**Kick-off: nano quadcopter with prop guards**

We make handsets and charge leads for toy brands. Two of them now want the aircraft as well: a palm-sized quadcopter with prop guards that beginners from eight years up can fly at home. Plan for 100,000 a year.

**What it must do**
- Fly for 6 minutes on a charge.
- Lift at least 1.5 times its own weight on a fresh charge, so that it can flip.
- Answer our 2.4 GHz handset at 20 m indoors.
- Weigh no more than 18 g ready to fly, guards included.
- Fit the 90 x 90 mm pocket, 30 mm deep, in our existing retail tray, guards on.

**What it must put up with**
- Dry living rooms, with bumps into furniture and hard landings.
- A 30 N thumb press on top while it stands on a table.
- A 20 N push from the charging plug.

**What it must work with**
- Our USB charge lead for a single 3.7 V lithium cell. It gives 4.2 V at 0.2 A, has the charge control built in and ends in a two-pin PicoBlade plug with 1.25 mm pitch.
- The rotors must not be able to run while it charges.

**Safety and upkeep**
- EN 71-1 and EN IEC 62115 apply.
- The cell must not be reachable without a tool.
- The user must be able to take off the guards and change a propeller by hand.

Our plant has surface-mount lines, presses, turning and milling, spring winding, plastic moulding, die cutting and pad printing. Outside firms supply bare circuit boards, castings, rubber parts, motors, cells and fasteners. New tools are no obstacle at this volume, but assembly must suit our benches, where operators place small parts by hand.

Please come back with a layout, the sums behind it and an honest list of what still needs testing.

The designer's answer:

## What 18 g and 6 minutes leave to work with

At about 16 g each rotor carries 4 gf in hover, and needs 6 gf for the flip target. I budget 5.6 g for four motors, 3.9 g for the cell, 3.7 g for two shells, 1.8 g for the board with its parts, 0.7 g for the guard, 0.5 g for propellers and 0.2 g for screws and pad: 16.4 g.

The other load cases are the 30 N thumb, which puts 7.5 N on each of four feet, and the 20 N plug.

## Packing four rotors into a 90 mm pocket

The shafts stand on a 37 mm square and the propellers are 32 mm across, so neighbouring tips pass 5 mm apart.

| Choice | Taken | Alternative | Why it loses |
|---|---|---|---|
| Propeller | 32 mm | 36 mm, on a 41 mm square | The same ring gaps give about 89 mm over the guard, almost no room in the pocket |
| Motor | 6 x 12 mm coreless, direct drive | 7 x 16 mm, about 2.5 g each | Adds over 4 g and passes 18 g |
| Guard | One open ring | Four ducts, 8 mm tall with 0.8 mm walls | About 2.5 g of plastic in place of a 0.3 g ring; total 18.6 g |
| Frame | X-shaped board clamped between two shells | Central board, 20 mm square, and moulded arms | Eight motor leads each grow by 7 mm or more |
| Cell | Under the board | On top of it | Pouch, pad, swelling room and wall reach 21.1 mm, in the blades' path; raising the rotors uses up most of the 3 mm left in height |

The cell hangs between the motors, within 0.4 mm of the centre fore and aft. It has 1.1 mm free underneath for swelling.

## Lift, torque and current

I estimate hover at 28,000 rpm and 0.35 A a motor. Lift grows with speed squared, so 38,000 rpm gives 4 x (38/28)² = 7.4 gf, or 1.8 times the weight in all.

The motor gives 0.58 mN m per ampere. At 0.6 A that is 0.35 mN m before friction, against the 0.32 mN m it is rated to deliver. The voltage also closes: 2.3 V of back-EMF, 1.2 V in the 2 ohm winding and 0.6 V in the supply make 4.1 V, just within a fresh cell.

Full throttle takes 2.4 A. The 150 mAh pouch is rated 25 C, or 3.75 A. Hover takes about 1.5 A with the electronics, so 0.15 Ah lasts 0.1 h. That is 6 minutes with nothing in reserve.

## Holding a motor by its top

Lift pulls each motor upward, so the canopy holds it. The can enters from below and stops under a lip with a 4.3 mm opening. The seat is 6.1 mm across, with six crush ribs on a 5.8 mm circle that grip the 6.0 mm can. The board's ring has a 6.4 mm bore, so it doesn't fight the seat for position.

Below, four ribs form an open cage that ends in a foot. In hover each winding sheds 0.35² x 2 = 0.25 W, and dry rooms need no seals, so the cages stay open to the air. If a motor is pushed down 0.3 mm, 60 degree slopes in the ribs catch its steel rim and spare the plastic end cap.

## Closing the body, and a guard that comes off

Four loops on the lower shell snap over lugs on the canopy with 0.25 mm of catch. The posts are 0.7 mm thick and bend over 3.2 mm, so the strain is about 1.5 x 0.7 x 0.25 / 3.2² = 2.6%. Polypropylene takes that; ABS would be near its limit. Four 1.2 x 5 mm screws then clamp board and shells, and keep the cell behind a tool.

The guard has four collars, 0.03 mm tight on 7.4 mm sleeves. Each has a tongue with a barb that reaches 0.25 mm under the loop's bar. Two struts from each collar pass below the blades and rise outside them, about 2.3 mm from the tips.

The collars sit under the blades, so the propellers must come off before the guard. I accept this because it keeps the collars closed rings.

## Materials and tools at 100,000 a year

| Piece | Material | Process | What it asks of the shape |
|---|---|---|---|
| Canopy | ABS | Injection moulding | 1.0 mm wall, polished outside, everything inside open to the seam |
| Lower shell | PP | Injection moulding, no slides | 0.8 mm wall, 3 degree shut-offs in cage windows and rear notches |
| Guard | PP | Injection moulding | Stepped parting along the middle of ring and struts |
| Propellers, two of each hand | PA6 | Injection moulding | Blades no thinner than 0.5 mm over most of their length |
| Main board | FR4, 0.8 mm | Four-layer board, routed, surface mount | Flat and bare over the cell |
| Cell pad | Adhesive foam | Steel-rule die | Plain outline, 1 mm thick |

Motors, cell, lamp, socket, switch and screws are bought.

## Power, charging and wires

The slide switch is rated 0.3 A, so it only turns on a transistor that carries the motor current. Switched off, it connects the charge socket to the cell. The rotors therefore cannot run on charge.

A motor stalled at 3.7 V draws 3.7 / 2 = 1.85 A. There is no fuse for each motor; the controller stops all four when the rail sags 0.15 V more than the throttles explain.

Each motor's two leads rise beside the can, either side of the inner rib, to pads under the arm. The aerial is a quarter wave of wire, about 31 mm, curled under the crown.

The socket is surface mounted, so no pins point at the pouch. A canopy wall stands about 0.15 mm behind it to stop the plug's push. The solder carries the load until that gap closes.

## Assembly and service

1. Lay the finished board in the upturned canopy.
2. Press in the motors and solder their leads.
3. Solder the cell's leads with the cell lying beside the board, then turn it over onto its pad.
4. Snap on the lower shell and drive four screws.
5. Push on the guard, then the propellers.

All five steps are hand work, but closing the shell over eight motor leads still needs a bench trial.

The user pulls off propellers and guard by hand. The cell needs a screwdriver.

## Check against the brief

| Target | Verdict |
|---|---|
| 90 x 90 x 30 mm | Met: 80.7 x 80.7 x 27 mm |
| 18 g | To be weighed once the motor fuses are in: the budget of 16.4 g leaves them out and has only 1.6 g to spare |
| 6 minutes | To be tested: 6 by calculation, no reserve, so a shortfall means a larger cell or less weight |
| Lift 1.5 times weight | To be tested: 1.8 estimated, before the loss in the motor fuses; the blades need a thrust stand |
| 20 m range | To be tested, after the radio is matched to our handset's protocol |
| 30 N thumb | To be tested: I estimate up to 32 MPa over the lamp's notch, below ABS's short-term yield but too much for a lasting load |
| 20 N plug | To be tested, because of the gap behind the socket. The solder's load before it closes must be worked out, and the gap reduced if the joints can't bear it |
| Bumps and hard landings | To be tested |
| Charge lead; no rotors on charge | Rotors: met, as the switch must be off to charge. Lead: the two-pin, 1.25 mm socket fits, but 0.2 A is 0.2 / 0.15 = 1.3 C. The cell's maker must confirm that rate, or the cell must change |
| Cell behind a tool | To be tested: four screws keep it in, and the floor under it is closed, because a thin object could touch it through even a 5 mm vent. At the tail a slit of (8.1 - 6.7) / 2 = 0.7 mm stays open each side of the switch, and a window of 2 x 1.1 mm in front of the tail lamp. No finger passes, but a pin might, so both need trying with probes. The cell's temperature in flight must be measured too, as no air passes through the floor |
| Guard and propellers by hand | To be tested: about 8 N a collar and 19 N a propeller estimated |
| EN 71-1, EN IEC 62115 | Missed: nothing yet surely keeps a motor blocked at part throttle from overheating. All else is to be tested |

Two hazards and one trade-off remain open. The small barb and light collar fit make the guard removable, but a hard knock may free it. The propellers then still keep it on, but a collar can rise into the blades, so its hold must be proven in hard landings before release, and the barb deepened if it lets go. Walls and blades are as thin as I expect to fill reliably, and thinner ones would save mass. The stall cut-out works on a small voltage difference and must be proven on worn cells. Each motor also needs a resettable fuse, tested to hold at full throttle in a warm body, to keep a blocked motor from overheating at any throttle, and for the lift and flight time that its resistance costs. Its rating has still to be worked out, since such a fuse trips surely only at about twice the current it holds. At 1.2 A a blocked winding sheds 1.2² x 2 = 2.9 W, against 0.7 W at full throttle, so the controller may need a limit of its own for part throttle.

The model that follows has no motor fuses. We shall not release it for production until they are chosen, fitted and tested.

design.py (build123d, millimetres) builds the pieces and their assembly, and ends with product, the parts list, where each made piece names the folder of its shop programs. Its other words: bodies: what moves as one, the first standing still; joins: how the copies of a body hold; joints: a tree, each at 0 in the pose drawn; holds_by: the pair that keeps a setting, or hand, or load; stops: copies that meet at the end of a range; cables: drawn only; order: each copy with the way it comes from, and how far; show: about six seconds of the product at work; yearly: how many are made in a year; spec: the ratings, loads, sizes and flows of such a product; drives: what moves each axis; balances: it walks, flies, swims or balances.

FILE: design.py
"""Nano quadcopter with a removable guard ring. x is forward, y left, and the feet stand on z = 0."""

import functools
import math

from build123d import *


# Rotor square
PITCH = 37  # between neighbouring shafts
POD_AT = PITCH / math.sqrt(2)  # centre to a shaft
CORNERS = (45, -45, -135, 135)  # front left, front right, rear right, rear left
SPINS = (-1, 1, -1, 1)  # 1: anticlockwise from above
BLADE_ANGLES = (163, 77, 98, 33)

# Both shells
SEAM = 11
DRAFT = 1
SHUT_OFF = 3  # the lean of a window's edges, along which the halves of the mould meet
PLAY, GAP, LEAD_IN = 0.1, 0.2, 0.3  # play where one side springs, gap where neither does
WAIST = 11.9  # centre to the middle of a flank
NECK_AT, NECK = 21.5, 2.7  # where an arm meets its pod, and its half width there
FULLNESS = 3.8  # of the sections: 2 is an ellipse
POD_R, NECK_BLEND = 4.75, 2

# Canopy
CANOPY_WALL = 1
CROWN, ARM_HIGH = 5.8, 3.35  # above the seam, at the centre and at the neck
SHOULDER_Z, SHOULDER_R = 14.5, 4.3
SLEEVE_R, SLEEVE_TOP, SLEEVE_HOLE = 3.7, 16, 4.3
SEAT_D, SEAT_FROM = 6.1, 1  # for the 6 mm motor can
CRUSH_D, CRUSH_RIBS = 5.8, 6  # sharp ribs in the seat, which the can flattens
KEY_W, KEY_R = 1, 4.3  # rib under the collar's nose
GROOVE_W, GROOVE_R = 3.3, 4  # for the guard's tongue
HOOD_W, HOOD_TOP, HOOD_R, HOOD_BACK, HOOD_L = 6.4, 15.9, 0.9, -12.2, 6  # the hump over the charge socket
WING_W, WING_TOP = 9, 15  # the lower step either side of it
CRADLE_T, CRADLE_PLAY = 1.1, 0.15  # two cheeks and a back wall take the plug's push and tug off the socket's solder
NOTCH_W, NOTCH_L, NOTCH_R = 3.8, 2.1, 1.2
BOSS_D, PILOT_D, PILOT_DEEP = 3, 0.95, 3.4  # for 1.2 mm thread-forming screws

# Lower shell
WALL = 0.8
TRAY, ARM_DEEP = 4.9, 2.8  # below the seam, at the centre and at the neck
BELLY_L, BELLY_W, BELLY_Z = 19.8, 22.8, 0.3
BELLY_R, BELLY_EDGE, BELLY_BLEND = 1.4, 0.6, 1.2  # the floor is closed, to keep thin objects off the cell
FENCE_X, FENCE_Y, FENCE_T = -8.3, 4.6, 0.85  # two ribs keep the cell off the switch and carry the board beside the socket
BOWL_Z, BOWL_R, BOWL_BORE = 8.8, 4.45, 3.7
RIB_W, RIB_IN, RIB_OUT, CROSS_TOP = 1.8, 3.15, 4.25, 1.2
FOOT_R, RIB_BLEND = 0.9, 0.9
WINDOW_FACETS = 12  # round the can; they leave the ribs' inner corners nearly square
RIB_SHIFT = 0.3  # the ribs along the arm stand this much further in
LEAD_WAY_W, LEAD_WAY_R, LEAD_WAY_CORNER = 4.8, 4.3, 1.2  # the leads rise either side of the inner rib
TROUGH_W, TROUGH_L, TROUGH_Z = 4.2, 6.3, 9.2  # and lie in a trough on their way to the pads
REST_GAP, REST_SLOPE = 0.3, 60  # a slope in each rib catches the can's steel rim if the motor is pushed down, and never its cap
LOOP_IN, LOOP_OUT, LOOP_W, LOOP_LOW, LOOP_TOP = 4.85, 5.55, 6.7, 8.9, 13.9
POST_ROOT, POST_BLEND = 9.7, 0.6  # the bowl is notched behind each post of a loop, which bends from here
WINDOW_W, WINDOW_TOP = 4.7, 12.9
BARB = 0.25  # how far the canopy's lugs and the guard's barb reach under the loop's bar

# Screws
SCREW_AT, SCREW_D, SCREW_L, SCREW_Z = 17.6, 1.2, 5, 8.9
HEAD_D, HEAD_H = 2.3, 1
CLEAR_D, SINK_D, TIE_W = 1.6, 2.7, 1.6

# Guard
RING_R, RING_D, RING_Z = 21.2, 1.2, 21.8  # each lobe is a circle about its shaft
HUMP_AT, HUMP_Z = 33.6, 26.4
HUMP_END = 11  # a hump runs out this many degrees round the lobe
STRUT_D, STRUT_Z, STRUT_SLOPE = 1.1, 15.3, 63
STRUT_JOINS = 0.38  # share of the hump's lower arc at which a strut meets it
STRUT_BEND, KNUCKLE, KNUCKLE_IN = 8, 1, 1.2
ROOT_D, ROOT_L = 1.5, 4.5  # a strut thickens toward its collar
COLLAR_R, COLLAR_TOP, COLLAR_HOLE = 4.4, 16.8, 5.1
COLLAR_GRIP = 0.03  # on the sleeve
COLLAR_MOUTH = 7.6  # with the sleeve's chamfer it draws a collar in from 0.4 aside, while struts and ring give
RIB_GRIP, COLLAR_RIBS = 0.12, 4  # crush ribs keep the grip when the collar comes out large
NOSE_R, NOSE_W, NOSE_ROOT = 5.15, 1.2, 4.2
TONGUE_W, TONGUE_END = 3, 11.4
CREST_Z = WINDOW_TOP - BARB - PLAY  # of the barb, under a 45 degree ramp that lets go at about 2 N

# Propellers
HUB_D, HUB_Z, HUB_H, BLADE_Z = 3.2, 15.9, 7.6, 5.2
HUB_BORE, HUB_DEEP = 0.95, 3.1  # the 0.8 mm motor shaft goes in to the floor
HUB_GRIP = 0.77  # circle within the three lands that grip the shaft with about 19 N; a ground core pin holds it to 0.01
CAMBER, BLUNT = 0.085, 0.45  # a blade is an arched plate, hollow underneath: its arch over the chord, and the form of its edges (1 is an ellipse)
PLATE = 0.5  # the thinnest blade that fills to its tip
# radius, chord, thickness, angle
BLADE = [(0.5, 2.6, 1.2, 31), (2, 3, 0.8, 30), (3.5, 3.4, 0.55, 28), (5, 3.8, PLATE, 26), (6.5, 4.1, PLATE, 24), (8, 4.3, PLATE, 22), (9.5, 4.4, PLATE, 20),
         (11, 4.3, PLATE, 18), (12.5, 4, PLATE, 17), (13.8, 3.5, PLATE, 16), (14.8, 2.8, PLATE, 15), (15.5, 2, 0.48, 15), (15.9, 1.1, 0.36, 15), (16, 0.5, 0.29, 15)]

# Coreless motor 6 x 12 and its leads
CAN_D, CAN_L, CAN_TOP = 6, 12, 15
CAP_D, CAP_T, CAP_OUT = 5.4, 1.4, 0.2  # the end cap stands a little proud of the can
CAN_END = CAN_TOP - CAN_L
SHAFT_D, SHAFT_OUT, BUSH_D, BUSH_H = 0.8, 4, 2.2, 0.5
LEAD_D, LEAD_SIDE, LEAD_BEND = 0.6, 1.75, 1.8
LEAD_PAD_AT, LEAD_PAD_SIDE = 20.7, 0.9

# Board and aerial
BOARD_T, BOARD_IN, BOARD_RING = 0.8, 0.9, 4
BOARD_BORE = CAN_D + 2 * GAP  # the canopy's seats alone place the motors
BOARD_BACK = -11.8  # the rear edge runs straight past the switch, and carries its outer tabs
BOARD_Z = SEAM - BOARD_T
AERIAL_D, AERIAL_X, AERIAL_Y, AERIAL_R, AERIAL_Z = 0.5, -10.7, -5.6, 5, 13.4

# Cell, its leads and its pad
CELL_T, CELL_W, CELL_L = 7, 17, 18  # pouch 701718
TAPE_L, TAPE_T = 2, 3.5  # its protection board adds to that length
CELL_LEAD_D, CELL_LEAD_X = 1, 6
CELL_PAD_X, CELL_PAD_Y = 10.1, 9.6  # plus at the front, minus at the rear, both outside the cell's outline
PAD_W, PAD_L, PAD_T, PAD_CORNER = 15.5, 16, 1, 1  # over it the board is flat and bare
CELL_X, CELL_Z = 0.4, BOARD_Z - PAD_T - CELL_T  # ahead of the switch, with 1.1 underneath for swelling

# Front lamp: a standard 3 mm LED, its legs flat on the board
LAMP_D, LAMP_L, LAMP_FLANGE, LAMP_X = 3, 5.3, 3.8, 9.3
LEG, LEG_L, LEG_PITCH = 0.5, 2.6, 2.54
LAMP_Z = SEAM + LEG / 2

# Charge socket: Molex PicoBlade 53261-0271, surface mount, so that no tail points at the cell
SOCKET_W, SOCKET_L, SOCKET_H, SOCKET_DEEP, SOCKET_X = 4.25, 4.2, 3.4, 3.2, -11.3
EAR_W, EAR_L, EAR_H, EAR_AT = 7.65, 2.8, 1.5, 1.8  # over both soldered ears; their middle from the mouth
PIN, PIN_PITCH, PIN_OUT = 0.3, 1.25, 1

# Slide switch and tail lamp under the board
SWITCH_W, SWITCH_L, SWITCH_H, SWITCH_X, THROW = 6.7, 2.7, 1.4, -10.2, 1.5
SWITCH_PINS = (-2.25, 0.75, 2.25)
TAB_PITCH, TAB_L, TAB_T, TABS_W = 2.2, 0.4, 0.15, 7.7  # the PCM12 pattern: a soldered tab at each corner of the frame takes the finger's push
LEVER_W, LEVER_T, LEVER_OUT = 1.3, 1, 1.5
SLOT_W, SLOT_Z = TABS_W + 2 * GAP, BOARD_Z - SWITCH_H - GAP
TAIL_X, TAIL_Y, TAIL_WINDOW = -10.3, 6.3, 2

UP = (Align.CENTER, Align.CENTER, Align.MIN)
DOWN = (Align.CENTER, Align.CENTER, Align.MAX)
AHEAD = (Align.MIN, Align.CENTER, Align.MIN)


def tan(degrees):
    return math.tan(math.radians(degrees))


def arms(radius, z=0):
    """A place on each arm, with its x pointing outward."""
    return [Rot(0, 0, corner) * Pos(radius, 0, z) for corner in CORNERS]


def flare(inset):
    """The flanks are hyperbolas, y^2 = waist^2 + flare * x^2, through the waist and the neck."""
    x, y = (NECK_AT - NECK + inset) / math.sqrt(2), (NECK_AT + NECK - inset) / math.sqrt(2)
    return (y * y - (WAIST - inset) ** 2) / (x * x)


def pillow(centre, neck, side, inset=0.0):
    """The four-armed dome above (side 1) or below (-1) the seam, out to the shafts. With an inset it is the room inside, and passes the seam."""
    past = 0.3 if inset else 0
    waist, k, n = WAIST - inset, flare(inset), FULLNESS
    centre, neck = centre - inset + past, neck - inset + past
    at_neck = NECK_AT / math.sqrt(2 * waist ** 2 + k * NECK_AT ** 2)
    lift = neck / (1 - at_neck ** n) ** (2 / n) - centre
    arch = []
    for step in range(25):
        across, up = math.cos(math.pi * step / 24), abs(math.sin(math.pi * step / 24))
        size = (abs(across) ** n + up ** n) ** (1 / n)
        arch.append((across / size * (1 - 0.02 * up / size), up / size))

    def point(s, rise_s, t, rise_t):
        spread = waist / math.sqrt(1 - (k * s * t) ** 2)
        high = (centre + lift * (s * t / at_neck ** 2) ** 2) * rise_s * rise_t
        return s * spread * math.sqrt(1 + k * t * t), t * spread * math.sqrt(1 + k * s * s), SEAM + side * (high - past)

    skin = Face.make_surface_from_array_of_points([[point(*a, *b) for a in arch] for b in arch], tol=0.005, max_deg=5)
    with BuildPart() as dome:
        add(Solid(Shell([skin, Face(skin.outer_wire())])).fix())
        Cylinder(POD_AT, 4 * SEAM, mode=Mode.INTERSECT)
    return dome.part


def board_outline(grow=0.0):
    """An X with a ring at each tip."""
    inset = BOARD_IN - grow
    reach = PITCH / 2 - 2
    flank = [(x, math.sqrt((WAIST - inset) ** 2 + flare(inset) * x * x)) for x in (reach * step / 6 for step in range(-6, 7))]
    with BuildSketch() as outline:
        with BuildLine():
            for turn in range(0, 360, 90):
                points = [Vector(p).rotate(Axis.Z, turn) for p in flank]
                Spline(points)
                Line(points[0], points[-1].rotate(Axis.Z, 90))
        make_face()
        with Locations(*arms(POD_AT)):
            Circle(BOARD_RING + grow)
        with Locations((BOARD_BACK - grow, 0)):
            Rectangle(WAIST, WAIST, align=(Align.MIN, Align.CENTER))
    return outline.sketch


def lamp_way(side):
    """The lamp's notch in the canopy (1) or the lower shell (-1), open to the seam."""
    with BuildPart() as way:
        with BuildSketch(Plane.YZ.offset(LAMP_X)):
            with Locations((0, LAMP_Z - side)):
                SlotCenterToCenter(2, LAMP_D + 2 * GAP, rotation=90)
        extrude(amount=LAMP_L)
    return way.part


def socket_way():
    """The socket's pocket under the hood, with room for its ears."""
    with BuildPart() as way:
        with BuildSketch(Plane.XY.offset(SEAM + SOCKET_H + CRADLE_PLAY)):
            with Locations((SOCKET_X, 0)):
                Rectangle(SOCKET_L, SOCKET_W + 2 * CRADLE_PLAY)
        extrude(amount=-1 - SOCKET_H, taper=-SHUT_OFF)
        fillet(way.edges().group_by(Axis.Z)[-1].filter_by(Axis.X), 0.25)
        with Locations((SOCKET_X + EAR_AT, 0, SEAM + EAR_H + PLAY)):
            Box(EAR_L + 2 * GAP, EAR_W + 2 * GAP, 1 + EAR_H, align=DOWN)
    return way.part


def cradle():
    """Two cheeks and a back wall that hang from the canopy round the socket, down to its ears."""
    back, wide, low = SOCKET_X + SOCKET_L + CRADLE_PLAY, SOCKET_W + 2 * CRADLE_PLAY + PLAY, SEAM + EAR_H + CRADLE_PLAY
    with BuildPart() as walls:
        with BuildSketch(Plane.XY.offset(low)):
            with Locations((back + CRADLE_T, 0)):
                RectangleRounded(2 * SOCKET_L, wide + 2 * CRADLE_T, CRADLE_T, align=(Align.MAX, Align.CENTER))
        extrude(amount=CROWN, taper=-DRAFT / 2)
        for lead_in, high, taper in ((0, CROWN, DRAFT / 2), (LEAD_IN, 3 * LEAD_IN, 30)):
            with BuildSketch(Plane.XY.offset(low)):
                with Locations((back + lead_in, 0)):
                    Rectangle(3 * SOCKET_L, wide + 2 * lead_in, align=(Align.MAX, Align.CENTER))
            extrude(amount=high, taper=taper, mode=Mode.SUBTRACT)
    return walls.part


def rear_ways():
    """The notches for the switch and the tail lamp."""
    with BuildPart() as ways:
        with BuildSketch(Plane.XY.offset(SLOT_Z)):
            with Locations((SWITCH_X + SWITCH_L / 2 + GAP, 0)):
                Rectangle(5, SLOT_W, align=(Align.MAX, Align.CENTER))
        extrude(amount=3, taper=-SHUT_OFF)
        with BuildSketch(Plane.XY.offset(SLOT_Z + 0.5)):
            with Locations((-WAIST, TAIL_Y)):
                Rectangle(5, TAIL_WINDOW)
        extrude(amount=3, taper=-SHUT_OFF)
    return ways.part


def canopy_pod():
    """The bulge round a motor. It runs on above the shoulder, for the neck's blend to climb."""
    with BuildPart() as groove:
        with BuildSketch(Plane.XY.offset(SEAM)):
            Rectangle(LOOP_OUT, GROOVE_W, align=(Align.MIN, Align.CENTER))
        extrude(amount=SHOULDER_Z + PLAY - SEAM, taper=-DRAFT)
        with Locations((0, 0, SEAM)):
            Cone(GROOVE_R, GROOVE_R - CROWN * tan(DRAFT), CROWN, align=UP, mode=Mode.SUBTRACT)
    with BuildPart() as pod:
        with BuildSketch(Plane.XZ):
            with BuildLine():
                side = TangentArc((POD_R, SEAM), (SHOULDER_R, SHOULDER_Z), tangent=(-tan(DRAFT), 1), mode=Mode.PRIVATE)
                top = JernArc((POD_R, SEAM), side % 0, side.radius, math.degrees((side.length + 1.5 * NECK_BLEND) / side.radius)) @ 1
                Polyline(top, (0, top.Y), (0, SEAM), (POD_R, SEAM))
            make_face()
        revolve(axis=Axis.Z)
        with BuildSketch(Plane.XY.offset(SEAM)):  # lug for the lower shell's loop, which is prised off it
            Circle(LOOP_IN + BARB)
            Rectangle(2 * POD_R + 1, WINDOW_W - 2 * PLAY, align=(Align.MIN, Align.CENTER), mode=Mode.INTERSECT)
        extrude(amount=WINDOW_TOP - GAP - SEAM)
        add(groove.part, mode=Mode.SUBTRACT)
    return pod.part


def sleeve():
    """The top of a pod, for the guard's collar."""
    with BuildPart() as top:
        with Locations((0, 0, SHOULDER_Z)):
            Cylinder(SLEEVE_R, SLEEVE_TOP - SHOULDER_Z, align=UP)
        chamfer(top.edges().group_by(Axis.Z)[-1], LEAD_IN)
        with Locations((-KEY_R + PLAY, 0, SHOULDER_Z)):
            Box(1, KEY_W, SLEEVE_TOP - LEAD_IN - GAP - SHOULDER_Z, align=AHEAD)
    return top.part


def hood(wide, top):
    with BuildPart() as hump:
        with BuildSketch(Plane.XY.offset(SEAM)):
            with Locations((HOOD_BACK + HOOD_L / 2, 0)):
                Rectangle(HOOD_L, wide)
        extrude(amount=top - SEAM, taper=DRAFT)
        fillet(hump.edges().group_by(Axis.Z)[-1].filter_by(Axis.X), HOOD_R)
        fillet(hump.faces().sort_by(Axis.X)[0].edges().sort_by(Axis.Z)[1:], 0.4)
    return hump.part


def crush_ribs(diameter, count, low, high):
    """Sharp ribs round a bore, their edges on that diameter."""
    with BuildPart() as ribs:
        with BuildSketch(Plane.XY.offset(low)):
            with PolarLocations(diameter / 2 + LEAD_IN, count, 180 / count):
                RegularPolygon(LEAD_IN, 4)
        extrude(amount=high - low + PLAY)
    return ribs.part


def can_seat():
    """A bore with crush ribs and a lead-in, under the lip that takes the thrust."""
    ribs = crush_ribs(CRUSH_D, CRUSH_RIBS, SEAM, CAN_TOP)
    with BuildPart() as seat:
        with BuildSketch(Plane.XZ):
            Polygon((0, SEAM), (SEAT_D / 2 + (CAN_TOP - SEAM) * tan(DRAFT), SEAM), (SEAT_D / 2, CAN_TOP - GAP), (SEAT_D / 2 - GAP, CAN_TOP),
                    (SLEEVE_HOLE / 2, CAN_TOP), (SLEEVE_HOLE / 2, COLLAR_TOP), (0, COLLAR_TOP), align=None)
        revolve(axis=Axis.Z)
        add(ribs, mode=Mode.SUBTRACT)
        with Locations((0, 0, SEAM)):
            Cone(SEAT_D / 2 + GAP, CRUSH_D / 2 - PLAY / 2, SEAT_FROM, align=UP)
    return seat.part


@functools.cache
def make_canopy():
    humps, walls, top = [hood(HOOD_W, HOOD_TOP), hood(WING_W, WING_TOP)], cradle(), sleeve()
    with BuildPart() as room:
        add(pillow(CROWN, ARM_HIGH, 1, CANOPY_WALL))
        add(walls, mode=Mode.SUBTRACT)
        with Locations(*arms(POD_AT, SEAM - 1)):
            Cylinder(SHOULDER_R - 0.2, CROWN + 1, align=UP, mode=Mode.SUBTRACT)
        with Locations(*arms(SCREW_AT, SEAM - 1)):
            Cone(BOSS_D / 2, BOSS_D / 2 + CROWN * tan(DRAFT), CROWN, align=UP, mode=Mode.SUBTRACT)
    dome, pod, seat, ways = pillow(CROWN, ARM_HIGH, 1), canopy_pod(), can_seat(), [socket_way(), lamp_way(1)]
    with BuildPart() as canopy:
        add(dome)
        with Locations(*arms(POD_AT)):
            add(pod)
        arches = canopy.edges().filter_by(GeomType.BSPLINE).filter_by(lambda edge: edge.length > 2 * NECK)
        fillet([arches.sort_by_distance(neck.position)[0] for neck in arms(NECK_AT, SEAM + ARM_HIGH)], NECK_BLEND)
        with Locations(*arms(POD_AT, SHOULDER_Z)):
            Cone(NOSE_R + PLAY, NOSE_R + CROWN, CROWN * tan(35), align=UP, mode=Mode.SUBTRACT)
        with Locations(*arms(POD_AT)):
            add(top)
        add(humps)
        add(room.part, mode=Mode.SUBTRACT)
        with Locations(*arms(POD_AT)):
            add(seat, mode=Mode.SUBTRACT)
        add(ways, mode=Mode.SUBTRACT)
        with BuildSketch(Plane.XY.offset(SEAM + 2)):
            with Locations((HOOD_BACK, 0)):
                RectangleRounded(2 * NOTCH_L, NOTCH_W, NOTCH_R)
        extrude(amount=CROWN, mode=Mode.SUBTRACT)
        with Locations(*arms(SCREW_AT, SEAM)):
            Cylinder(PILOT_D / 2, PILOT_DEEP, align=UP, mode=Mode.SUBTRACT)
            Cone(SCREW_D / 2 + PLAY, PILOT_D / 2, LEAD_IN, align=UP, mode=Mode.SUBTRACT)
    return canopy.part


def belly(inset=0.0, top=SEAM - 1):
    with BuildPart() as box:
        with BuildSketch(Plane.XY.offset(BELLY_Z + inset)):
            RectangleRounded(BELLY_L - 2 * inset, BELLY_W - 2 * inset, BELLY_R - inset)
        extrude(amount=top - BELLY_Z - inset, taper=-DRAFT)
        fillet(box.edges().group_by(Axis.Z)[0], 0.3 if inset else BELLY_EDGE)
    return box.part


def bowl_bore(low=0):
    """The opening of a bowl, with the way for the leads."""
    with BuildPart() as bore:
        with BuildSketch(Plane.XY.offset(low)):
            Circle(BOWL_BORE)
            RectangleRounded(LEAD_WAY_R, LEAD_WAY_W, LEAD_WAY_CORNER, align=(Align.MAX, Align.CENTER))
        extrude(amount=SEAM - low)
    return bore.part


def trough():
    """The leads' way from a bowl to their pads."""
    with BuildPart() as way:
        with Locations((-TROUGH_L, 0, TROUGH_Z)):
            Box(TROUGH_L, TROUGH_W, SEAM - TROUGH_Z, align=AHEAD)
        fillet(way.edges().group_by(Axis.Z)[0].filter_by(Axis.X), 0.6)
    return way.part


def cage_bore():
    """The room for the can between the ribs, over the slope that catches its rim. It has a flat at each rib, and leaning facets across the windows."""
    foot = CAN_D / 2 + PLAY - (CAN_END - CROSS_TOP) * tan(SHUT_OFF)
    with BuildPart() as bore:
        with BuildSketch(Plane.XY.offset(CROSS_TOP)):
            RegularPolygon(foot, WINDOW_FACETS, major_radius=False)
        extrude(amount=SEAM, taper=-SHUT_OFF)
        with BuildSketch(Plane.XY.offset(CROSS_TOP)):
            Rectangle(2 * RIB_IN, 2 * RIB_IN)
        extrude(amount=SEAM, taper=-DRAFT, mode=Mode.INTERSECT)
        low, high = (CAN_D / 2 + (z - CAN_END + REST_GAP) / tan(REST_SLOPE) for z in (0, CAN_TOP))
        for plane in (Plane.XZ, Plane.YZ):
            with BuildSketch(plane):
                Polygon((-low, 0), (low, 0), (high, CAN_TOP), (-high, CAN_TOP), align=None)
            extrude(amount=CAN_D, both=True, mode=Mode.INTERSECT)
    return bore.part


def bowl():
    """The rim of a cage, blended into its arm and arched over the windows between the ribs."""
    with BuildPart() as windows:
        with Locations((RIB_W / 2, RIB_W / 2, BOWL_Z), (RIB_W / 2, -RIB_W / 2 - SEAM, BOWL_Z)):
            Box(SEAM, SEAM, BOWL_Z, align=(Align.MIN, Align.MIN, Align.MAX))
        with Locations((-RIB_W / 2, 0, BOWL_Z)):
            Box(SEAM, 2 * SEAM, BOWL_Z, align=(Align.MAX, Align.CENTER, Align.MAX))
        fillet(windows.edges().group_by(Axis.Z)[-1], RIB_BLEND)
    with BuildPart() as rim:
        with BuildSketch(Plane.XY.offset(SEAM)) as plan:
            Circle(POD_R)
            inside = [(-POD_R - 1.5 * NECK_BLEND, NECK + PLAY), (-POD_R + NECK_BLEND, NECK - PLAY)]
            Polygon(*((x, -y) for x, y in inside), *inside[::-1], align=None)
            fillet(plan.vertices().group_by(Axis.X)[1], NECK_BLEND)
        extrude(amount=SEAM - BOWL_Z + RIB_BLEND - GAP, dir=(0, 0, -1), taper=math.degrees(math.atan((POD_R - BOWL_R) / (SEAM - BOWL_Z))))
        fillet(rim.edges().group_by(Axis.Z)[0], 0.6)
        add(windows.part, mode=Mode.SUBTRACT)
    return rim.part


def cage():
    """Four ribs that meet in a cross under the motor. They carry a landing round the motor, into the bowl."""
    bore = cage_bore()
    with BuildPart() as frame:
        for plane, half, mode in ((Plane.XZ, RIB_OUT, Mode.ADD), (Plane.YZ, RIB_W / 2, Mode.INTERSECT)):
            with BuildSketch(plane):
                Trapezoid(2 * (half + BOARD_Z * tan(DRAFT)), BOARD_Z, 90 - DRAFT, rotation=180, align=(Align.CENTER, Align.MAX))
            extrude(amount=CAN_D, both=True, mode=mode)
        fillet(frame.edges().group_by(Axis.Z)[0].filter_by(Axis.Y), FOOT_R)
        fillet([edge for edge in frame.edges() if abs(edge.center().Y) > RIB_W / 4 and edge.center().Z < BOARD_Z - PLAY], 0.45)
    with BuildPart() as ribs:
        with Locations(Pos(-RIB_SHIFT, 0), Rot(0, 0, 90)):
            add(frame.part)
        add(bore, mode=Mode.SUBTRACT)
        with Locations((0, 0, BOARD_Z)):  # lead-in
            Cone(RIB_IN, RIB_IN + LEAD_IN + PLAY, 3 * LEAD_IN, align=DOWN, mode=Mode.SUBTRACT)
        with BuildSketch(Plane.YZ.offset(-RIB_W)):  # the inner rib ends in a ridge, which parts the two leads as the shell closes
            Polygon((0, BOARD_Z - LEAD_IN), (-RIB_W, BOARD_Z - LEAD_IN - RIB_W * tan(40)), (-RIB_W, SEAM), (RIB_W, SEAM), (RIB_W, BOARD_Z - LEAD_IN - RIB_W * tan(40)), align=None)
        extrude(amount=RIB_OUT, dir=(-1, 0, 0), mode=Mode.SUBTRACT)
    return ribs.part


def post_face(z):
    """The radius of a loop's inner face, which has draft from the bar down."""
    return LOOP_IN - (WINDOW_TOP + GAP - z) * tan(DRAFT)


def post_notches():
    """The notches in the bowl behind the two posts of a loop, rounded at the posts' roots."""
    with BuildPart() as notches:
        with BuildSketch(Plane.XZ) as section:
            Polygon((0, POST_ROOT), (post_face(POST_ROOT), POST_ROOT), (post_face(SEAM), SEAM), (0, SEAM), align=None)
            fillet(section.vertices().group_by(Axis.Y)[0].sort_by(Axis.X)[-1], POST_BLEND)
        revolve(axis=Axis.Z)
        with Locations((RIB_W, 0, 0)):
            Box(LOOP_OUT, LOOP_W + 2 * PLAY, SEAM, align=AHEAD, mode=Mode.INTERSECT)
        Box(LOOP_OUT, WINDOW_W - 2 * PLAY, SEAM, align=AHEAD, mode=Mode.SUBTRACT)
    return notches.part


def loop():
    """The clip that rises over the canopy's pod."""
    with BuildPart() as clip:
        with BuildSketch(Plane.XZ):
            Polygon((BOWL_R - 0.4, LOOP_LOW), (POD_R, LOOP_LOW), (LOOP_OUT - PLAY / 2, POST_ROOT + GAP), (LOOP_OUT, SEAM), (LOOP_OUT - PLAY / 2, LOOP_TOP),
                    (LOOP_IN + BARB + PLAY, LOOP_TOP), (LOOP_IN, WINDOW_TOP + GAP), (post_face(SEAM), SEAM), (BOWL_R - 0.4, SEAM), align=None)
        revolve(axis=Axis.Z)
        with BuildSketch(Plane.YZ):
            with Locations((0, LOOP_TOP)):
                RectangleRounded(LOOP_W, SEAM, 1, align=(Align.CENTER, Align.MAX))
            with Locations((0, WINDOW_TOP)):
                RectangleRounded(WINDOW_W, SEAM, GAP, align=(Align.CENTER, Align.MAX), mode=Mode.SUBTRACT)
        extrude(amount=2 * LOOP_OUT, mode=Mode.INTERSECT)
    return clip.part


@functools.cache
def make_lower_shell():
    with BuildPart() as fences:
        with BuildSketch(Plane.XY.offset(BELLY_Z)):
            with Locations((FENCE_X, FENCE_Y), (FENCE_X, -FENCE_Y)):
                RectangleRounded(5, FENCE_T, LEAD_IN, align=(Align.MAX, Align.CENTER))
        extrude(amount=BOARD_Z - BELLY_Z, taper=DRAFT / 2)
        with Locations(Location((FENCE_X, 0, BOARD_Z), (0, 60, 0))):  # lead-in for the cell
            Box(3, BELLY_W, 2 * LEAD_IN + GAP, mode=Mode.SUBTRACT)
    hollows = [pillow(TRAY, ARM_DEEP, -1, WALL), belly(WALL, SEAM + 0.2)]
    with BuildPart() as room:
        add(hollows)
        add(fences.part, mode=Mode.SUBTRACT)
        with Locations(*arms(SCREW_AT, BOARD_Z)):  # a boss in each arm, tied to both walls, carries the board
            Cylinder(SINK_D / 2 + WALL, TRAY, align=DOWN, mode=Mode.SUBTRACT)
            Box(TIE_W, 4 * NECK, TRAY, align=DOWN, mode=Mode.SUBTRACT)
    outside, rebate, ribs, clip, ways = [pillow(TRAY, ARM_DEEP, -1), belly()], board_outline(GAP), cage(), loop(), [rear_ways(), lamp_way(-1)]
    rim, bores, notches = bowl(), [bowl_bore(), trough()], post_notches()
    with BuildPart() as shell:
        add(outside)
        fillet(new_edges(*outside, combined=shell.part), BELLY_BLEND)
        with Locations(*arms(POD_AT)):
            add(rim)
        add(room.part, mode=Mode.SUBTRACT)
        with Locations(*arms(POD_AT)):
            add(bores, mode=Mode.SUBTRACT)
            add(ribs)
            add(clip)
            add(notches, mode=Mode.SUBTRACT)
        extrude(Pos(0, 0, BOARD_Z) * rebate, amount=BOARD_T, dir=(0, 0, 1), mode=Mode.SUBTRACT)
        add(ways, mode=Mode.SUBTRACT)
        with Locations(*arms(SCREW_AT, SCREW_Z)):
            Cylinder(SINK_D / 2, TRAY, align=DOWN, mode=Mode.SUBTRACT)
            Cylinder(CLEAR_D / 2, SEAM - SCREW_Z, align=UP, mode=Mode.SUBTRACT)
    return shell.part


def ring_arcs():
    """An eighth of the ring's centre line, from a hump to a diagonal: a level hollow, two arcs that fall, and the level lobe."""
    half = PITCH / 2
    hollow = ((HUMP_AT - half) ** 2 + half ** 2 - RING_R ** 2) / (2 * (RING_R - HUMP_AT + half))
    meet = -math.degrees(math.asin(half / (RING_R + hollow)))
    on_lobe = lambda turn, z: Vector(half, half, z) + Vector(RING_R, 0).rotate(Axis.Z, turn)
    along = lambda turn: Vector(0, 1).rotate(Axis.Z, turn)
    top, low = on_lobe(meet, HUMP_Z), on_lobe(HUMP_END, RING_Z)
    chord, both = low - top, along(meet) + along(HUMP_END)
    reach = chord.dot(chord) / (chord.dot(both) + math.sqrt(chord.dot(both) ** 2 + (4 - both.dot(both)) * chord.dot(chord)))
    middle = (top + low + (along(meet) - along(HUMP_END)) * reach) / 2
    arcs, start, heading = [], Vector(HUMP_AT, 0, HUMP_Z), along(0)
    for end in (top, middle, low, on_lobe(45, RING_Z)):
        arcs.append(Edge.make_tangent_arc(start, heading, end))
        start, heading = end, arcs[-1] % 1
    return arcs


def strut_line():
    """A strut along x from its collar: level, up in a wide bend, and over a knuckle into the ring."""
    end = ring_arcs()[2] @ STRUT_JOINS
    foot = end.X - KNUCKLE_IN - (end.Z - STRUT_Z) / tan(STRUT_SLOPE)
    with BuildLine() as line:
        Polyline((PITCH / 2 + SLEEVE_R - 0.4, end.Y, STRUT_Z), (foot, end.Y, STRUT_Z), (end.X - KNUCKLE_IN, end.Y, end.Z), end)
        fillet(line.vertices().sort_by(Axis.X)[1], STRUT_BEND)
        fillet(line.vertices().sort_by(Axis.X)[-2], KNUCKLE)
    return line.wire()


def rod(path, diameter):
    """A round rod along a path that starts level."""
    with BuildPart() as swept:
        with BuildSketch(Plane(path @ 0, x_dir=(0, 0, 1), z_dir=path % 0)):
            Circle(diameter / 2)
        sweep(path=path)
    return swept.part


def collar():
    """A cap for the sleeve, with its nose toward the body and its tongue outside."""
    back, face = GROOVE_R + PLAY / 2, LOOP_IN - PLAY / 2
    with BuildPart() as tongue:
        with BuildSketch(Plane.XZ):
            with BuildLine():
                tip, crest = (face - 0.2, TONGUE_END), (LOOP_IN + BARB, CREST_Z - PLAY)
                Polyline(crest, (LOOP_IN + BARB, CREST_Z + PLAY), (face, WINDOW_TOP + PLAY / 2), (face - 0.05, SHOULDER_Z - 0.3), (COLLAR_R - 0.1, SLEEVE_TOP),
                         (back - (SLEEVE_TOP - TONGUE_END) * tan(DRAFT), SLEEVE_TOP), (back, TONGUE_END), tip)
                RadiusArc(crest, tip, 3)  # lead-in
            make_face()
        revolve(axis=Axis.Z)
        with BuildSketch(Plane.XY.offset(TONGUE_END)):
            Rectangle(LOOP_OUT, TONGUE_W, align=(Align.MIN, Align.CENTER))
        extrude(amount=SLEEVE_TOP - TONGUE_END, taper=-DRAFT, mode=Mode.INTERSECT)
    with BuildPart() as cap:
        with BuildSketch(Plane.XY.offset(SHOULDER_Z)) as plan:
            Circle(COLLAR_R)
            Polygon((-NOSE_R, -NOSE_W / 2), (-SLEEVE_R, -NOSE_ROOT / 2), (-SLEEVE_R, NOSE_ROOT / 2), (-NOSE_R, NOSE_W / 2), align=None)
            fillet(plan.vertices().group_by(Axis.X)[0], 0.6)
        extrude(amount=COLLAR_TOP - SHOULDER_Z)
        fillet(cap.edges().group_by(Axis.Z)[-1], 0.45)
        add(tongue.part)
    return cap.part


@functools.cache
def make_guard():
    eighth, strut, cap = rod(Wire(ring_arcs()), RING_D), rod(strut_line(), STRUT_D), collar()
    ribs = crush_ribs(2 * SLEEVE_R - RIB_GRIP, COLLAR_RIBS, SHOULDER_Z, SLEEVE_TOP)
    with BuildPart() as side:
        add([eighth, strut])
        with Locations(Plane(strut_line() @ 0, x_dir=(0, 0, 1), z_dir=(1, 0, 0))):
            Cone(ROOT_D / 2, (STRUT_D - PLAY) / 2, ROOT_L, align=UP)
        mirror(about=Plane.XZ)
    with BuildPart() as guard:
        with PolarLocations(0, 4):
            add(side.part)
        with Locations(*arms(POD_AT)):
            add(cap)
        with Locations(*arms(POD_AT, SHOULDER_Z)):
            Cylinder(SLEEVE_R - COLLAR_GRIP / 2, SLEEVE_TOP - SHOULDER_Z, align=UP, mode=Mode.SUBTRACT)
            Cylinder(COLLAR_HOLE / 2, COLLAR_TOP - SHOULDER_Z, align=UP, mode=Mode.SUBTRACT)
            with Locations((-KEY_R, 0)):
                Box(1, KEY_W + 2 * PLAY, SLEEVE_TOP - SHOULDER_Z, align=AHEAD, mode=Mode.SUBTRACT)
        with Locations(*arms(POD_AT)):
            add(ribs)
        with Locations(*arms(POD_AT, SHOULDER_Z)):  # lead-in, over the ribs' ends too
            Cone(COLLAR_MOUTH / 2, COLLAR_MOUTH / 2 - GAP, GAP, align=UP, mode=Mode.SUBTRACT)
    return guard.part


def aerofoil(chord, thickness, angle):
    """Points round a cambered section, from its raised leading edge."""
    turns = [(math.cos(math.pi * step / 10), round(math.sin(math.pi * step / 10), 6)) for step in range(20)]
    level = [Vector(-chord / 2 * cos, math.copysign(thickness / 2 * abs(sin) ** BLUNT, sin) + CAMBER * chord * sin * sin) for cos, sin in turns]
    return [point.rotate(Axis.Z, -angle) + Vector(0, BLADE_Z) for point in level]


@functools.cache
def make_propeller_cw():
    with BuildPart() as blade:
        for radius, *section in BLADE:
            with BuildSketch(Plane.YZ.offset(radius)):
                with BuildLine():
                    points = aerofoil(*section)
                    add(Edge.make_spline(points, periodic=True, parameters=list(range(len(points) + 1))))
                make_face()
        loft()
    with BuildPart() as bore:
        with BuildSketch():
            Circle(HUB_BORE / 2)
            RegularPolygon(HUB_GRIP / 2, 3, major_radius=False, mode=Mode.INTERSECT)
        extrude(amount=HUB_DEEP)
        Cone(HUB_BORE / 2 + PLAY, HUB_GRIP / 2 - 0.02, LEAD_IN, align=UP)
    with BuildPart() as prop:
        with BuildSketch(Plane.XZ):
            with BuildLine():
                foot, neck = HUB_D / 2 - BLADE_Z * tan(DRAFT), HUB_H - HUB_D / 2
                Polyline((0, HUB_H), (0, 0), (foot, 0), (HUB_D / 2, BLADE_Z), (HUB_D / 2, neck))
                RadiusArc((0, HUB_H), (HUB_D / 2, neck), HUB_D / 2)
            make_face()
        revolve(axis=Axis.Z)
        with PolarLocations(0, 2):
            add(blade.part)
        add(bore.part, mode=Mode.SUBTRACT)
    return prop.part


def make_propeller_ccw():
    other_hand = make_propeller_cw()
    with BuildPart() as prop:
        add(other_hand)
        mirror(about=Plane.XZ, mode=Mode.REPLACE)
    return prop.part


def make_board():
    outline = board_outline()
    with BuildPart() as board:
        with BuildSketch():
            add(outline)
            with Locations(*arms(POD_AT)):
                Circle(BOARD_BORE / 2, mode=Mode.SUBTRACT)
            with Locations(*arms(SCREW_AT)):
                Circle(CLEAR_D / 2, mode=Mode.SUBTRACT)
            with Locations((LAMP_X - GAP, 0)):  # the lamp lies in a notch
                RectangleRounded(LAMP_L, LAMP_FLANGE + 0.8, 0.5, align=(Align.MIN, Align.CENTER), mode=Mode.SUBTRACT)
        extrude(amount=BOARD_T)
    return board.part


def make_cell_pad():
    with BuildPart() as pad:
        with BuildSketch():
            RectangleRounded(PAD_W, PAD_L, PAD_CORNER)
        extrude(amount=PAD_T)
    return pad.part


def make_motor_can():
    with BuildPart() as can:
        Cylinder(CAN_D / 2, CAN_L, align=DOWN)
        fillet(can.edges().group_by(Axis.Z)[-1], 0.4)
        Cylinder(BUSH_D / 2, BUSH_H, align=UP)  # nose of the upper sleeve bearing
        with Locations((0, 0, -CAN_L)):
            Cylinder(CAP_D / 2, CAP_T - CAP_OUT, align=UP, mode=Mode.SUBTRACT)
        with Locations((0, 0, BUSH_H)):
            Hole(SHAFT_D / 2 + 0.03, CAN_L)
    return can.part


def make_motor_cap():
    with BuildPart() as cap:
        with Locations((0, 0, -CAN_L - CAP_OUT)):  # carries the brushes, staked in the can's rim
            Cylinder(CAP_D / 2, CAP_T, align=UP)
    return cap.part


def make_motor_shaft():
    with BuildPart() as shaft:
        with Locations((0, 0, SHAFT_OUT)):
            Cylinder(SHAFT_D / 2, SHAFT_OUT + CAN_L + CAP_OUT - CAP_T - GAP, align=DOWN)
        chamfer(shaft.edges().group_by(Axis.Z)[-1], 0.1)
    return shaft.part


def make_cell():
    with BuildPart() as pouch:
        with Locations((0, -TAPE_L / 2)):
            Box(CELL_W, CELL_L, CELL_T, align=UP)
        fillet(pouch.edges(), 1)
        with Locations((0, CELL_L / 2, 1)):  # tabs and protection board under polyimide tape
            Box(CELL_W - 2.4, TAPE_L, TAPE_T, align=UP)
        fillet(pouch.faces().sort_by(Axis.Y)[-1].edges(), 0.4)
    return pouch.part


def make_screw():
    with BuildPart() as screw:
        with BuildSketch(Plane.XZ):
            Polygon((0, -SCREW_L), (0.1, -SCREW_L), (SCREW_D / 2, 0.8 * SCREW_D - SCREW_L), (SCREW_D / 2, 0), (HEAD_D / 2, 0), (HEAD_D / 2, 0.6 * HEAD_H),
                    (HEAD_D / 3, HEAD_H), (0, HEAD_H), align=None)
        revolve(axis=Axis.Z)
        with Locations((0, 0, HEAD_H)):
            with PolarLocations(0, 2, 0, 180):  # cross recess
                Box(SCREW_D, 0.3, 0.6 * HEAD_H, align=DOWN, mode=Mode.SUBTRACT)
    return screw.part


def make_front_lamp():
    with BuildPart() as lamp:
        Cylinder(LAMP_D / 2, LAMP_L, align=UP)
        fillet(lamp.edges().group_by(Axis.Z)[-1], LAMP_D / 2 - 0.05)
        Cylinder(LAMP_FLANGE / 2, 1, align=UP)
        with GridLocations(0, LEG_PITCH, 1, 2):
            Box(LEG, LEG, LEG_L, align=DOWN)
    return lamp.part


def make_charge_socket():
    with BuildPart() as socket:
        Box(SOCKET_L, SOCKET_W, SOCKET_H, align=AHEAD)
        with Locations((EAR_AT, 0, 0)):
            Box(EAR_L, EAR_W, EAR_H, align=UP)
        with Locations((0, 0, 0.6)):
            Box(SOCKET_DEEP, SOCKET_W - 0.9, SOCKET_H - 1.1, align=AHEAD, mode=Mode.SUBTRACT)
        Box(SOCKET_DEEP - 1, 1, 1, align=AHEAD, mode=Mode.SUBTRACT)  # keyway
        with GridLocations(0, PIN_PITCH, 1, 2):
            with Locations((1, 0, SOCKET_H / 2)):
                Box(SOCKET_DEEP - 1, PIN, 0.5, align=AHEAD)  # pins
            with Locations((SOCKET_L, 0, 0)):
                Box(PIN_OUT, PIN, PIN, align=AHEAD)  # solder tails
    return socket.part


def make_switch_body():
    with BuildPart() as body:
        Box(SWITCH_L, SWITCH_W, SWITCH_H, align=DOWN)
        with Locations((0, 0, -SWITCH_H / 2)):
            Box(SWITCH_L - 0.8, 2 * LEVER_W + THROW, LEVER_T + 0.1, mode=Mode.SUBTRACT)
            with Locations((-SWITCH_L / 2, 0)):
                Box(1, LEVER_W + THROW + 0.1, LEVER_T + 0.1, mode=Mode.SUBTRACT)
        with Locations(*[(SWITCH_L / 2 + 0.4, y) for y in SWITCH_PINS]):
            Box(0.8, 0.4, TAB_T, align=DOWN)
        with GridLocations(TAB_PITCH, 0, 2, 1):
            Box(TAB_L, TABS_W, TAB_T, align=DOWN)
    return body.part


def make_switch_lever():
    with BuildPart() as lever:
        with Locations((0, 0, -SWITCH_H / 2)):
            Box(SWITCH_L - 0.9, 2 * LEVER_W, LEVER_T)
            Box(SWITCH_L / 2 + LEVER_OUT, LEVER_W, LEVER_T, align=(Align.MAX, Align.CENTER, Align.CENTER))
        fillet(lever.edges().filter_by(Axis.Z).group_by(Axis.X)[0], 0.3)
    return lever.part


def motor_lead(corner, side, colour):
    """From the end cap round the can's rim, up in the window beside the inner rib and on to its pad under the arm."""
    up = Vector(-math.sqrt((CAN_D / 2 + LEAD_D / 2 + PLAY) ** 2 - LEAD_SIDE ** 2), side * LEAD_SIDE)
    pad, z = Vector(LEAD_PAD_AT - POD_AT, side * LEAD_PAD_SIDE), Vector(0, 0, 1)
    out, inward = Vector(-1, side * 0.2).normalized(), (pad - up).normalized()
    turn, lying = CAN_END + 0.4, BOARD_Z - LEAD_D / 2
    sunk = turn - CAN_END + CAP_OUT
    reach = math.sqrt(LEAD_BEND ** 2 - sunk ** 2)
    way = [(up - out * (LEAD_BEND + reach) + z * (turn - sunk), out * sunk - z * reach), (up - out * LEAD_BEND + z * (turn - LEAD_BEND), out), (up + z * turn, z),
           (up + z * (lying - LEAD_BEND), z), (up + inward * LEAD_BEND + z * lying, inward), (pad + z * lying, inward)]
    turned = lambda v: list(v.rotate(Axis.Z, corner))
    return {"d": LEAD_D, "finish": f"{colour} plastic", "through": [["frame", turned(at + Vector(POD_AT, 0)), turned(heading.normalized())] for at, heading in way]}


def cell_lead(side, colour):
    """From the taped end across to the far pad, long enough to solder with the cell lying beside the board. The two pass side by side."""
    lying, y = BOARD_Z - CELL_LEAD_D / 2, CELL_L / 2 + PLAY
    return {"d": CELL_LEAD_D, "finish": f"{colour} plastic", "through": [
        ["frame", [CELL_X - side * CELL_LEAD_X, y + side * 0.4, CELL_Z + 1 + TAPE_T], [side, 0, 1.5]],
        ["frame", [CELL_X, y + side * (CELL_LEAD_D + GAP) / 2, lying], [side, 0, 0]],
        ["frame", [side * CELL_PAD_X, CELL_PAD_Y, lying], [side, 0, 0]]]}


def aerial():
    """A quarter wave of wire, curled under the crown."""
    return {"d": AERIAL_D, "finish": "white plastic", "through": [
        ["frame", [AERIAL_X, AERIAL_Y, SEAM], [0, 0, 1]], ["frame", [AERIAL_X + 2.4, AERIAL_Y - 0.8, AERIAL_Z], [1, -0.3, 0]], ["frame", [0, -AERIAL_R, AERIAL_Z], [1, 0, 0]],
        ["frame", [AERIAL_R, 0, AERIAL_Z], [0, 1, 0]], ["frame", [0, AERIAL_R, AERIAL_Z], [-1, 0, 0]], ["frame", [-3, AERIAL_R, AERIAL_Z], [-1, 0, 0]]]}

if __name__ == "__main__":
    can, cap, shaft, screw = make_motor_can(), make_motor_cap(), make_motor_shaft(), make_screw()
    cw, ccw = make_propeller_cw(), make_propeller_ccw()
    motors = arms(POD_AT, CAN_TOP)
    hubs = [Location(place.position, (0, 0, angle)) for place, angle in zip(arms(POD_AT, HUB_Z), BLADE_ANGLES)]
    assembly = Compound(children=[
        Location() * make_canopy(),  # Canopy-1
        Location() * make_lower_shell(),  # Lower shell-1
        Location() * make_guard(),  # Guard-1
        *[place * cw for place in hubs[0::2]],  # Propeller CW
        *[place * ccw for place in hubs[1::2]],  # Propeller CCW
        *[place * can for place in motors],  # Motor can
        *[place * cap for place in motors],  # Motor cap
        *[place * shaft for place in motors],  # Motor shaft
        Location((0, 0, BOARD_Z)) * make_board(),  # Main board-1
        Location((LAMP_X, 0, LAMP_Z), (0, 90, 0)) * make_front_lamp(),  # Front lamp-1
        Location((SOCKET_X, 0, SEAM)) * make_charge_socket(),  # Charge socket-1
        Location((SWITCH_X, 0, BOARD_Z)) * make_switch_body(),  # Switch body-1
        Location((SWITCH_X, -THROW / 2, BOARD_Z)) * make_switch_lever(),  # Switch lever-1
        Location((CELL_X, -TAPE_L / 2, BOARD_Z - PAD_T)) * make_cell_pad(),  # Cell pad-1
        Location((CELL_X, 0, CELL_Z)) * make_cell(),  # Cell-1
        *[place * Rot(180, 0, 0) * screw for place in arms(SCREW_AT, SCREW_Z)],  # Screw
    ])

MOTOR = "coreless brushed motor 0612 with plastic end cap, 6 x 12, shaft 0.8, 3.7 V, 0.6 A, 60000 rpm unloaded"
CELL = "lithium polymer pouch cell 701718, 3.7 V, 150 mAh, 25 C, 7 x 17 x 20 with its 5 A protection board and PTC thermistor in series, two 17 mm leads"
SWITCH = "slide switch SPDT, PCM12 pattern, surface mount without pegs, 1.5 mm lever, 1.5 mm travel, 6 V 0.3 A"
ROTORS = ("front left rotor", "front right rotor", "rear right rotor", "rear left rotor")
PROPELLERS = ("Propeller CW-1", "Propeller CCW-1", "Propeller CW-2", "Propeller CCW-2")
FOUR = range(1, 5)
BELOW, ABOVE = [0, 0, -1], [0, 0, 1]

product = {
    "name": "Nano quadcopter with guard ring",
    "yearly": 100000,
    "pieces": {
        "Canopy": {"folder": "canopy", "material": "ABS", "finish": "#a4d60e plastic"},
        "Lower shell": {"folder": "lower_shell", "material": "PP", "finish": "white plastic"},
        "Guard": {"folder": "guard", "material": "PP", "finish": "white plastic"},
        # Nylon, since the blades thin to less than ABS or PP fills
        "Propeller CW": {"folder": "propeller_cw", "material": "PA6", "finish": "white plastic"},
        "Propeller CCW": {"folder": "propeller_ccw", "material": "PA6", "finish": "white plastic"},
        "Main board": {"folder": "main_board", "material": "FR4", "finish": "red"},
        "Cell pad": {"folder": "cell_pad", "material": "foam", "finish": "black foam"},
        # Each bought piece names its outer material only: magnet and winding count with the can, contacts with their housings
        "Motor can": {"bought": MOTOR, "material": "steel, nickel plated", "finish": "nickel", "grams": 1.3},
        "Motor cap": {"bought": MOTOR, "material": "PA6", "finish": "white plastic", "grams": 0.03},
        "Motor shaft": {"bought": MOTOR, "material": "stainless steel", "finish": "steel", "grams": 0.07},
        "Cell": {"bought": CELL, "material": "foil pouch, lithium polymer", "finish": "silver foil", "grams": 3.9},
        "Front lamp": {"bought": "LED 3 mm, green, clear lens, 20 mA, legs cropped", "material": "epoxy", "finish": "clear", "grams": 0.08},
        "Charge socket": {"bought": "socket Molex PicoBlade 53261-0271, 2 pins, 1.25 mm pitch, right angle, surface mount with two soldered ears, 1 A", "material": "PA6", "finish": "#eee6cc plastic", "grams": 0.06},
        "Switch body": {"bought": SWITCH, "material": "stainless steel", "finish": "steel", "grams": 0.06},
        "Switch lever": {"bought": SWITCH, "material": "PA6", "finish": "#c89a50 plastic", "grams": 0.01},
        "Screw": {"bought": "TAPPING 1.2x5"},
    },
    "bodies": {
        "frame": ["Lower shell-1", "Canopy-1"],
        **{rotor: [f"Motor shaft-{k}", prop] for k, rotor, prop in zip(FOUR, ROTORS, PROPELLERS)},
        "lever": ["Switch lever-1"],
    },
    "joins": [
        *[[f"Motor can-{k}", "Canopy-1", "press"] for k in FOUR],
        *[[prop, f"Motor shaft-{k}", "press"] for k, prop in zip(FOUR, PROPELLERS)],
        *[[part, "Main board-1", "solder"] for part in ("Front lamp-1", "Charge socket-1", "Switch body-1")],
        ["Cell pad-1", "Main board-1", "glue"], ["Cell-1", "Cell pad-1", "glue"],  # the pad is self-adhesive on both faces
        ["Lower shell-1", "Canopy-1", "snap"], ["Guard-1", "Lower shell-1", "snap"], ["Guard-1", "Canopy-1", "press"],
    ],
    "joints": [
        *[{"name": rotor, "type": "hinge", "on": "frame", "moves": rotor, "at": list(place.position), "axis": [0, 0, spin]}
          for rotor, place, spin in zip(ROTORS, arms(POD_AT, CAN_TOP), SPINS)],
        {"name": "switch", "type": "slide", "on": "frame", "moves": "lever", "at": [SWITCH_X, -THROW / 2, BOARD_Z - SWITCH_H / 2], "axis": [0, 1, 0],
         "range": [0, THROW], "holds_by": ["Switch body-1", "Switch lever-1"]},
    ],
    "stops": [{"joint": "switch", "at": end, "between": ["Switch lever-1", "Switch body-1"]} for end in (0, THROW)],
    # 0.58 mN m an ampere and 2 ohms: 1.85 A stalled. With its propeller a motor hovers at about 28000 rpm and 0.35 A. At full throttle,
    # with 0.25 ohm in the supply, it takes 0.6 A, turns at about 38000 rpm and lifts 7.4 gf on a fresh cell (6.2 gf at 3.7 V); its share of the weight is 4 gf.
    "drives": [{"joint": rotor, "by": [f"Motor can-{k}", f"Motor shaft-{k}"], "rated": 0.00032, "peak": 0.001, "speed": 60000 * 6, "brake": False}
               for k, rotor in zip(FOUR, ROTORS)],
    "balances": True,
    # Rails: VBAT, the cell, 3.7 V, 3.75 A rated and cut off at 5 A, through its red and black leads to J1.
    #   The charger (4.2 V, 0.2 A) and its lamp are in the USB lead. The socket J2 lies across the cell only while the slide switch is off.
    #   VSW, 3.7 V, 2.4 A at full throttle, from VBAT through Q5, which the slide switch turns on: off, it cuts motors, logic and lamps.
    #   The tail lamp hangs on it. The controller ramps the motors up, so that they never draw their stalled current together,
    #   and stops all four when the rail's divider shows a blocked one, by 0.15 V more sag than the throttles account for.
    #   +3V0, 3.0 V, 40 mA, from the regulator U4, for controller U1, inertial sensor U2 (I2C), radio U3 (SPI) and the front lamp.
    # Motors: 0.6 A each from VSW, switched low by Q1 to Q4 (PWM, 5 A) with flyback diodes D1 to D4, by two leads to the pads M1 to M4;
    #   red and blue turn clockwise, white and black anticlockwise. There are no brakes or encoders. The aerial is soldered to AE1.
    "cables": [
        *[motor_lead(corner, side, colour) for corner, spin in zip(CORNERS, SPINS)
          for side, colour in zip((1, -1), ("red", "blue") if spin < 0 else ("white", "black"))],
        cell_lead(1, "red"), cell_lead(-1, "black"), aerial(),
    ],
    # The aerial is soldered with the electronics. Each motor goes nose first through its ring into its seat, and its leads are soldered behind it.
    # The cell's leads are soldered one at a time with the cell lying beside the board; it is then turned half round and stuck on its pad.
    "order": [
        {"put": ["Canopy-1"]},
        {"group": "electronics", "steps": [
            {"put": ["Main board-1"]},
            {"put": ["Charge socket-1", "Front lamp-1"], "from": ABOVE, "travel": 6},
            {"put": ["Switch body-1", "Switch lever-1"], "from": BELOW, "travel": 6},
        ]},
        {"put": ["@electronics"], "from": BELOW, "travel": 15},
        *[{"put": [f"Motor can-{k}", f"Motor cap-{k}", f"Motor shaft-{k}"], "from": BELOW, "travel": 12} for k in FOUR],
        {"put": ["Cell pad-1"], "from": BELOW, "travel": 12},
        {"put": ["Cell-1"], "from": BELOW, "travel": 12},
        {"put": ["Lower shell-1"], "from": BELOW, "travel": 15},
        {"put": [f"Screw-{k}" for k in FOUR], "from": BELOW, "travel": 15},
        {"put": ["Guard-1"], "from": ABOVE, "travel": 10},
        {"put": list(PROPELLERS), "from": ABOVE, "travel": 13},
    ],
    "show": [
        {"move": {"switch": THROW}, "seconds": 0.6},
        {"light": True, "seconds": 0.6},
        {"move": dict.fromkeys(ROTORS, 720), "seconds": 1.2},
        {"move": dict.fromkeys(ROTORS, 3600), "seconds": 2, "steady": True},
        {"move": dict(zip(ROTORS, (6480, 5400, 6480, 5400))), "seconds": 1.6, "steady": True},
    ],
    "spec": {"grams": 16, "size": [80, 80, None], "volts": 3.7, "watts": 5.5, "run_hours": 0.1, "loads": [
        *[{"on": prop, "newtons": 0.08, "way": ABOVE} for prop in PROPELLERS],  # thrust
        {"on": "Canopy-1", "newtons": 30, "way": BELOW, "at": [0, 0, SEAM + CROWN]},  # a thumb on the crown
        {"on": "Charge socket-1", "newtons": 20, "way": [1, 0, 0]},  # the plug goes in
    ]},
}
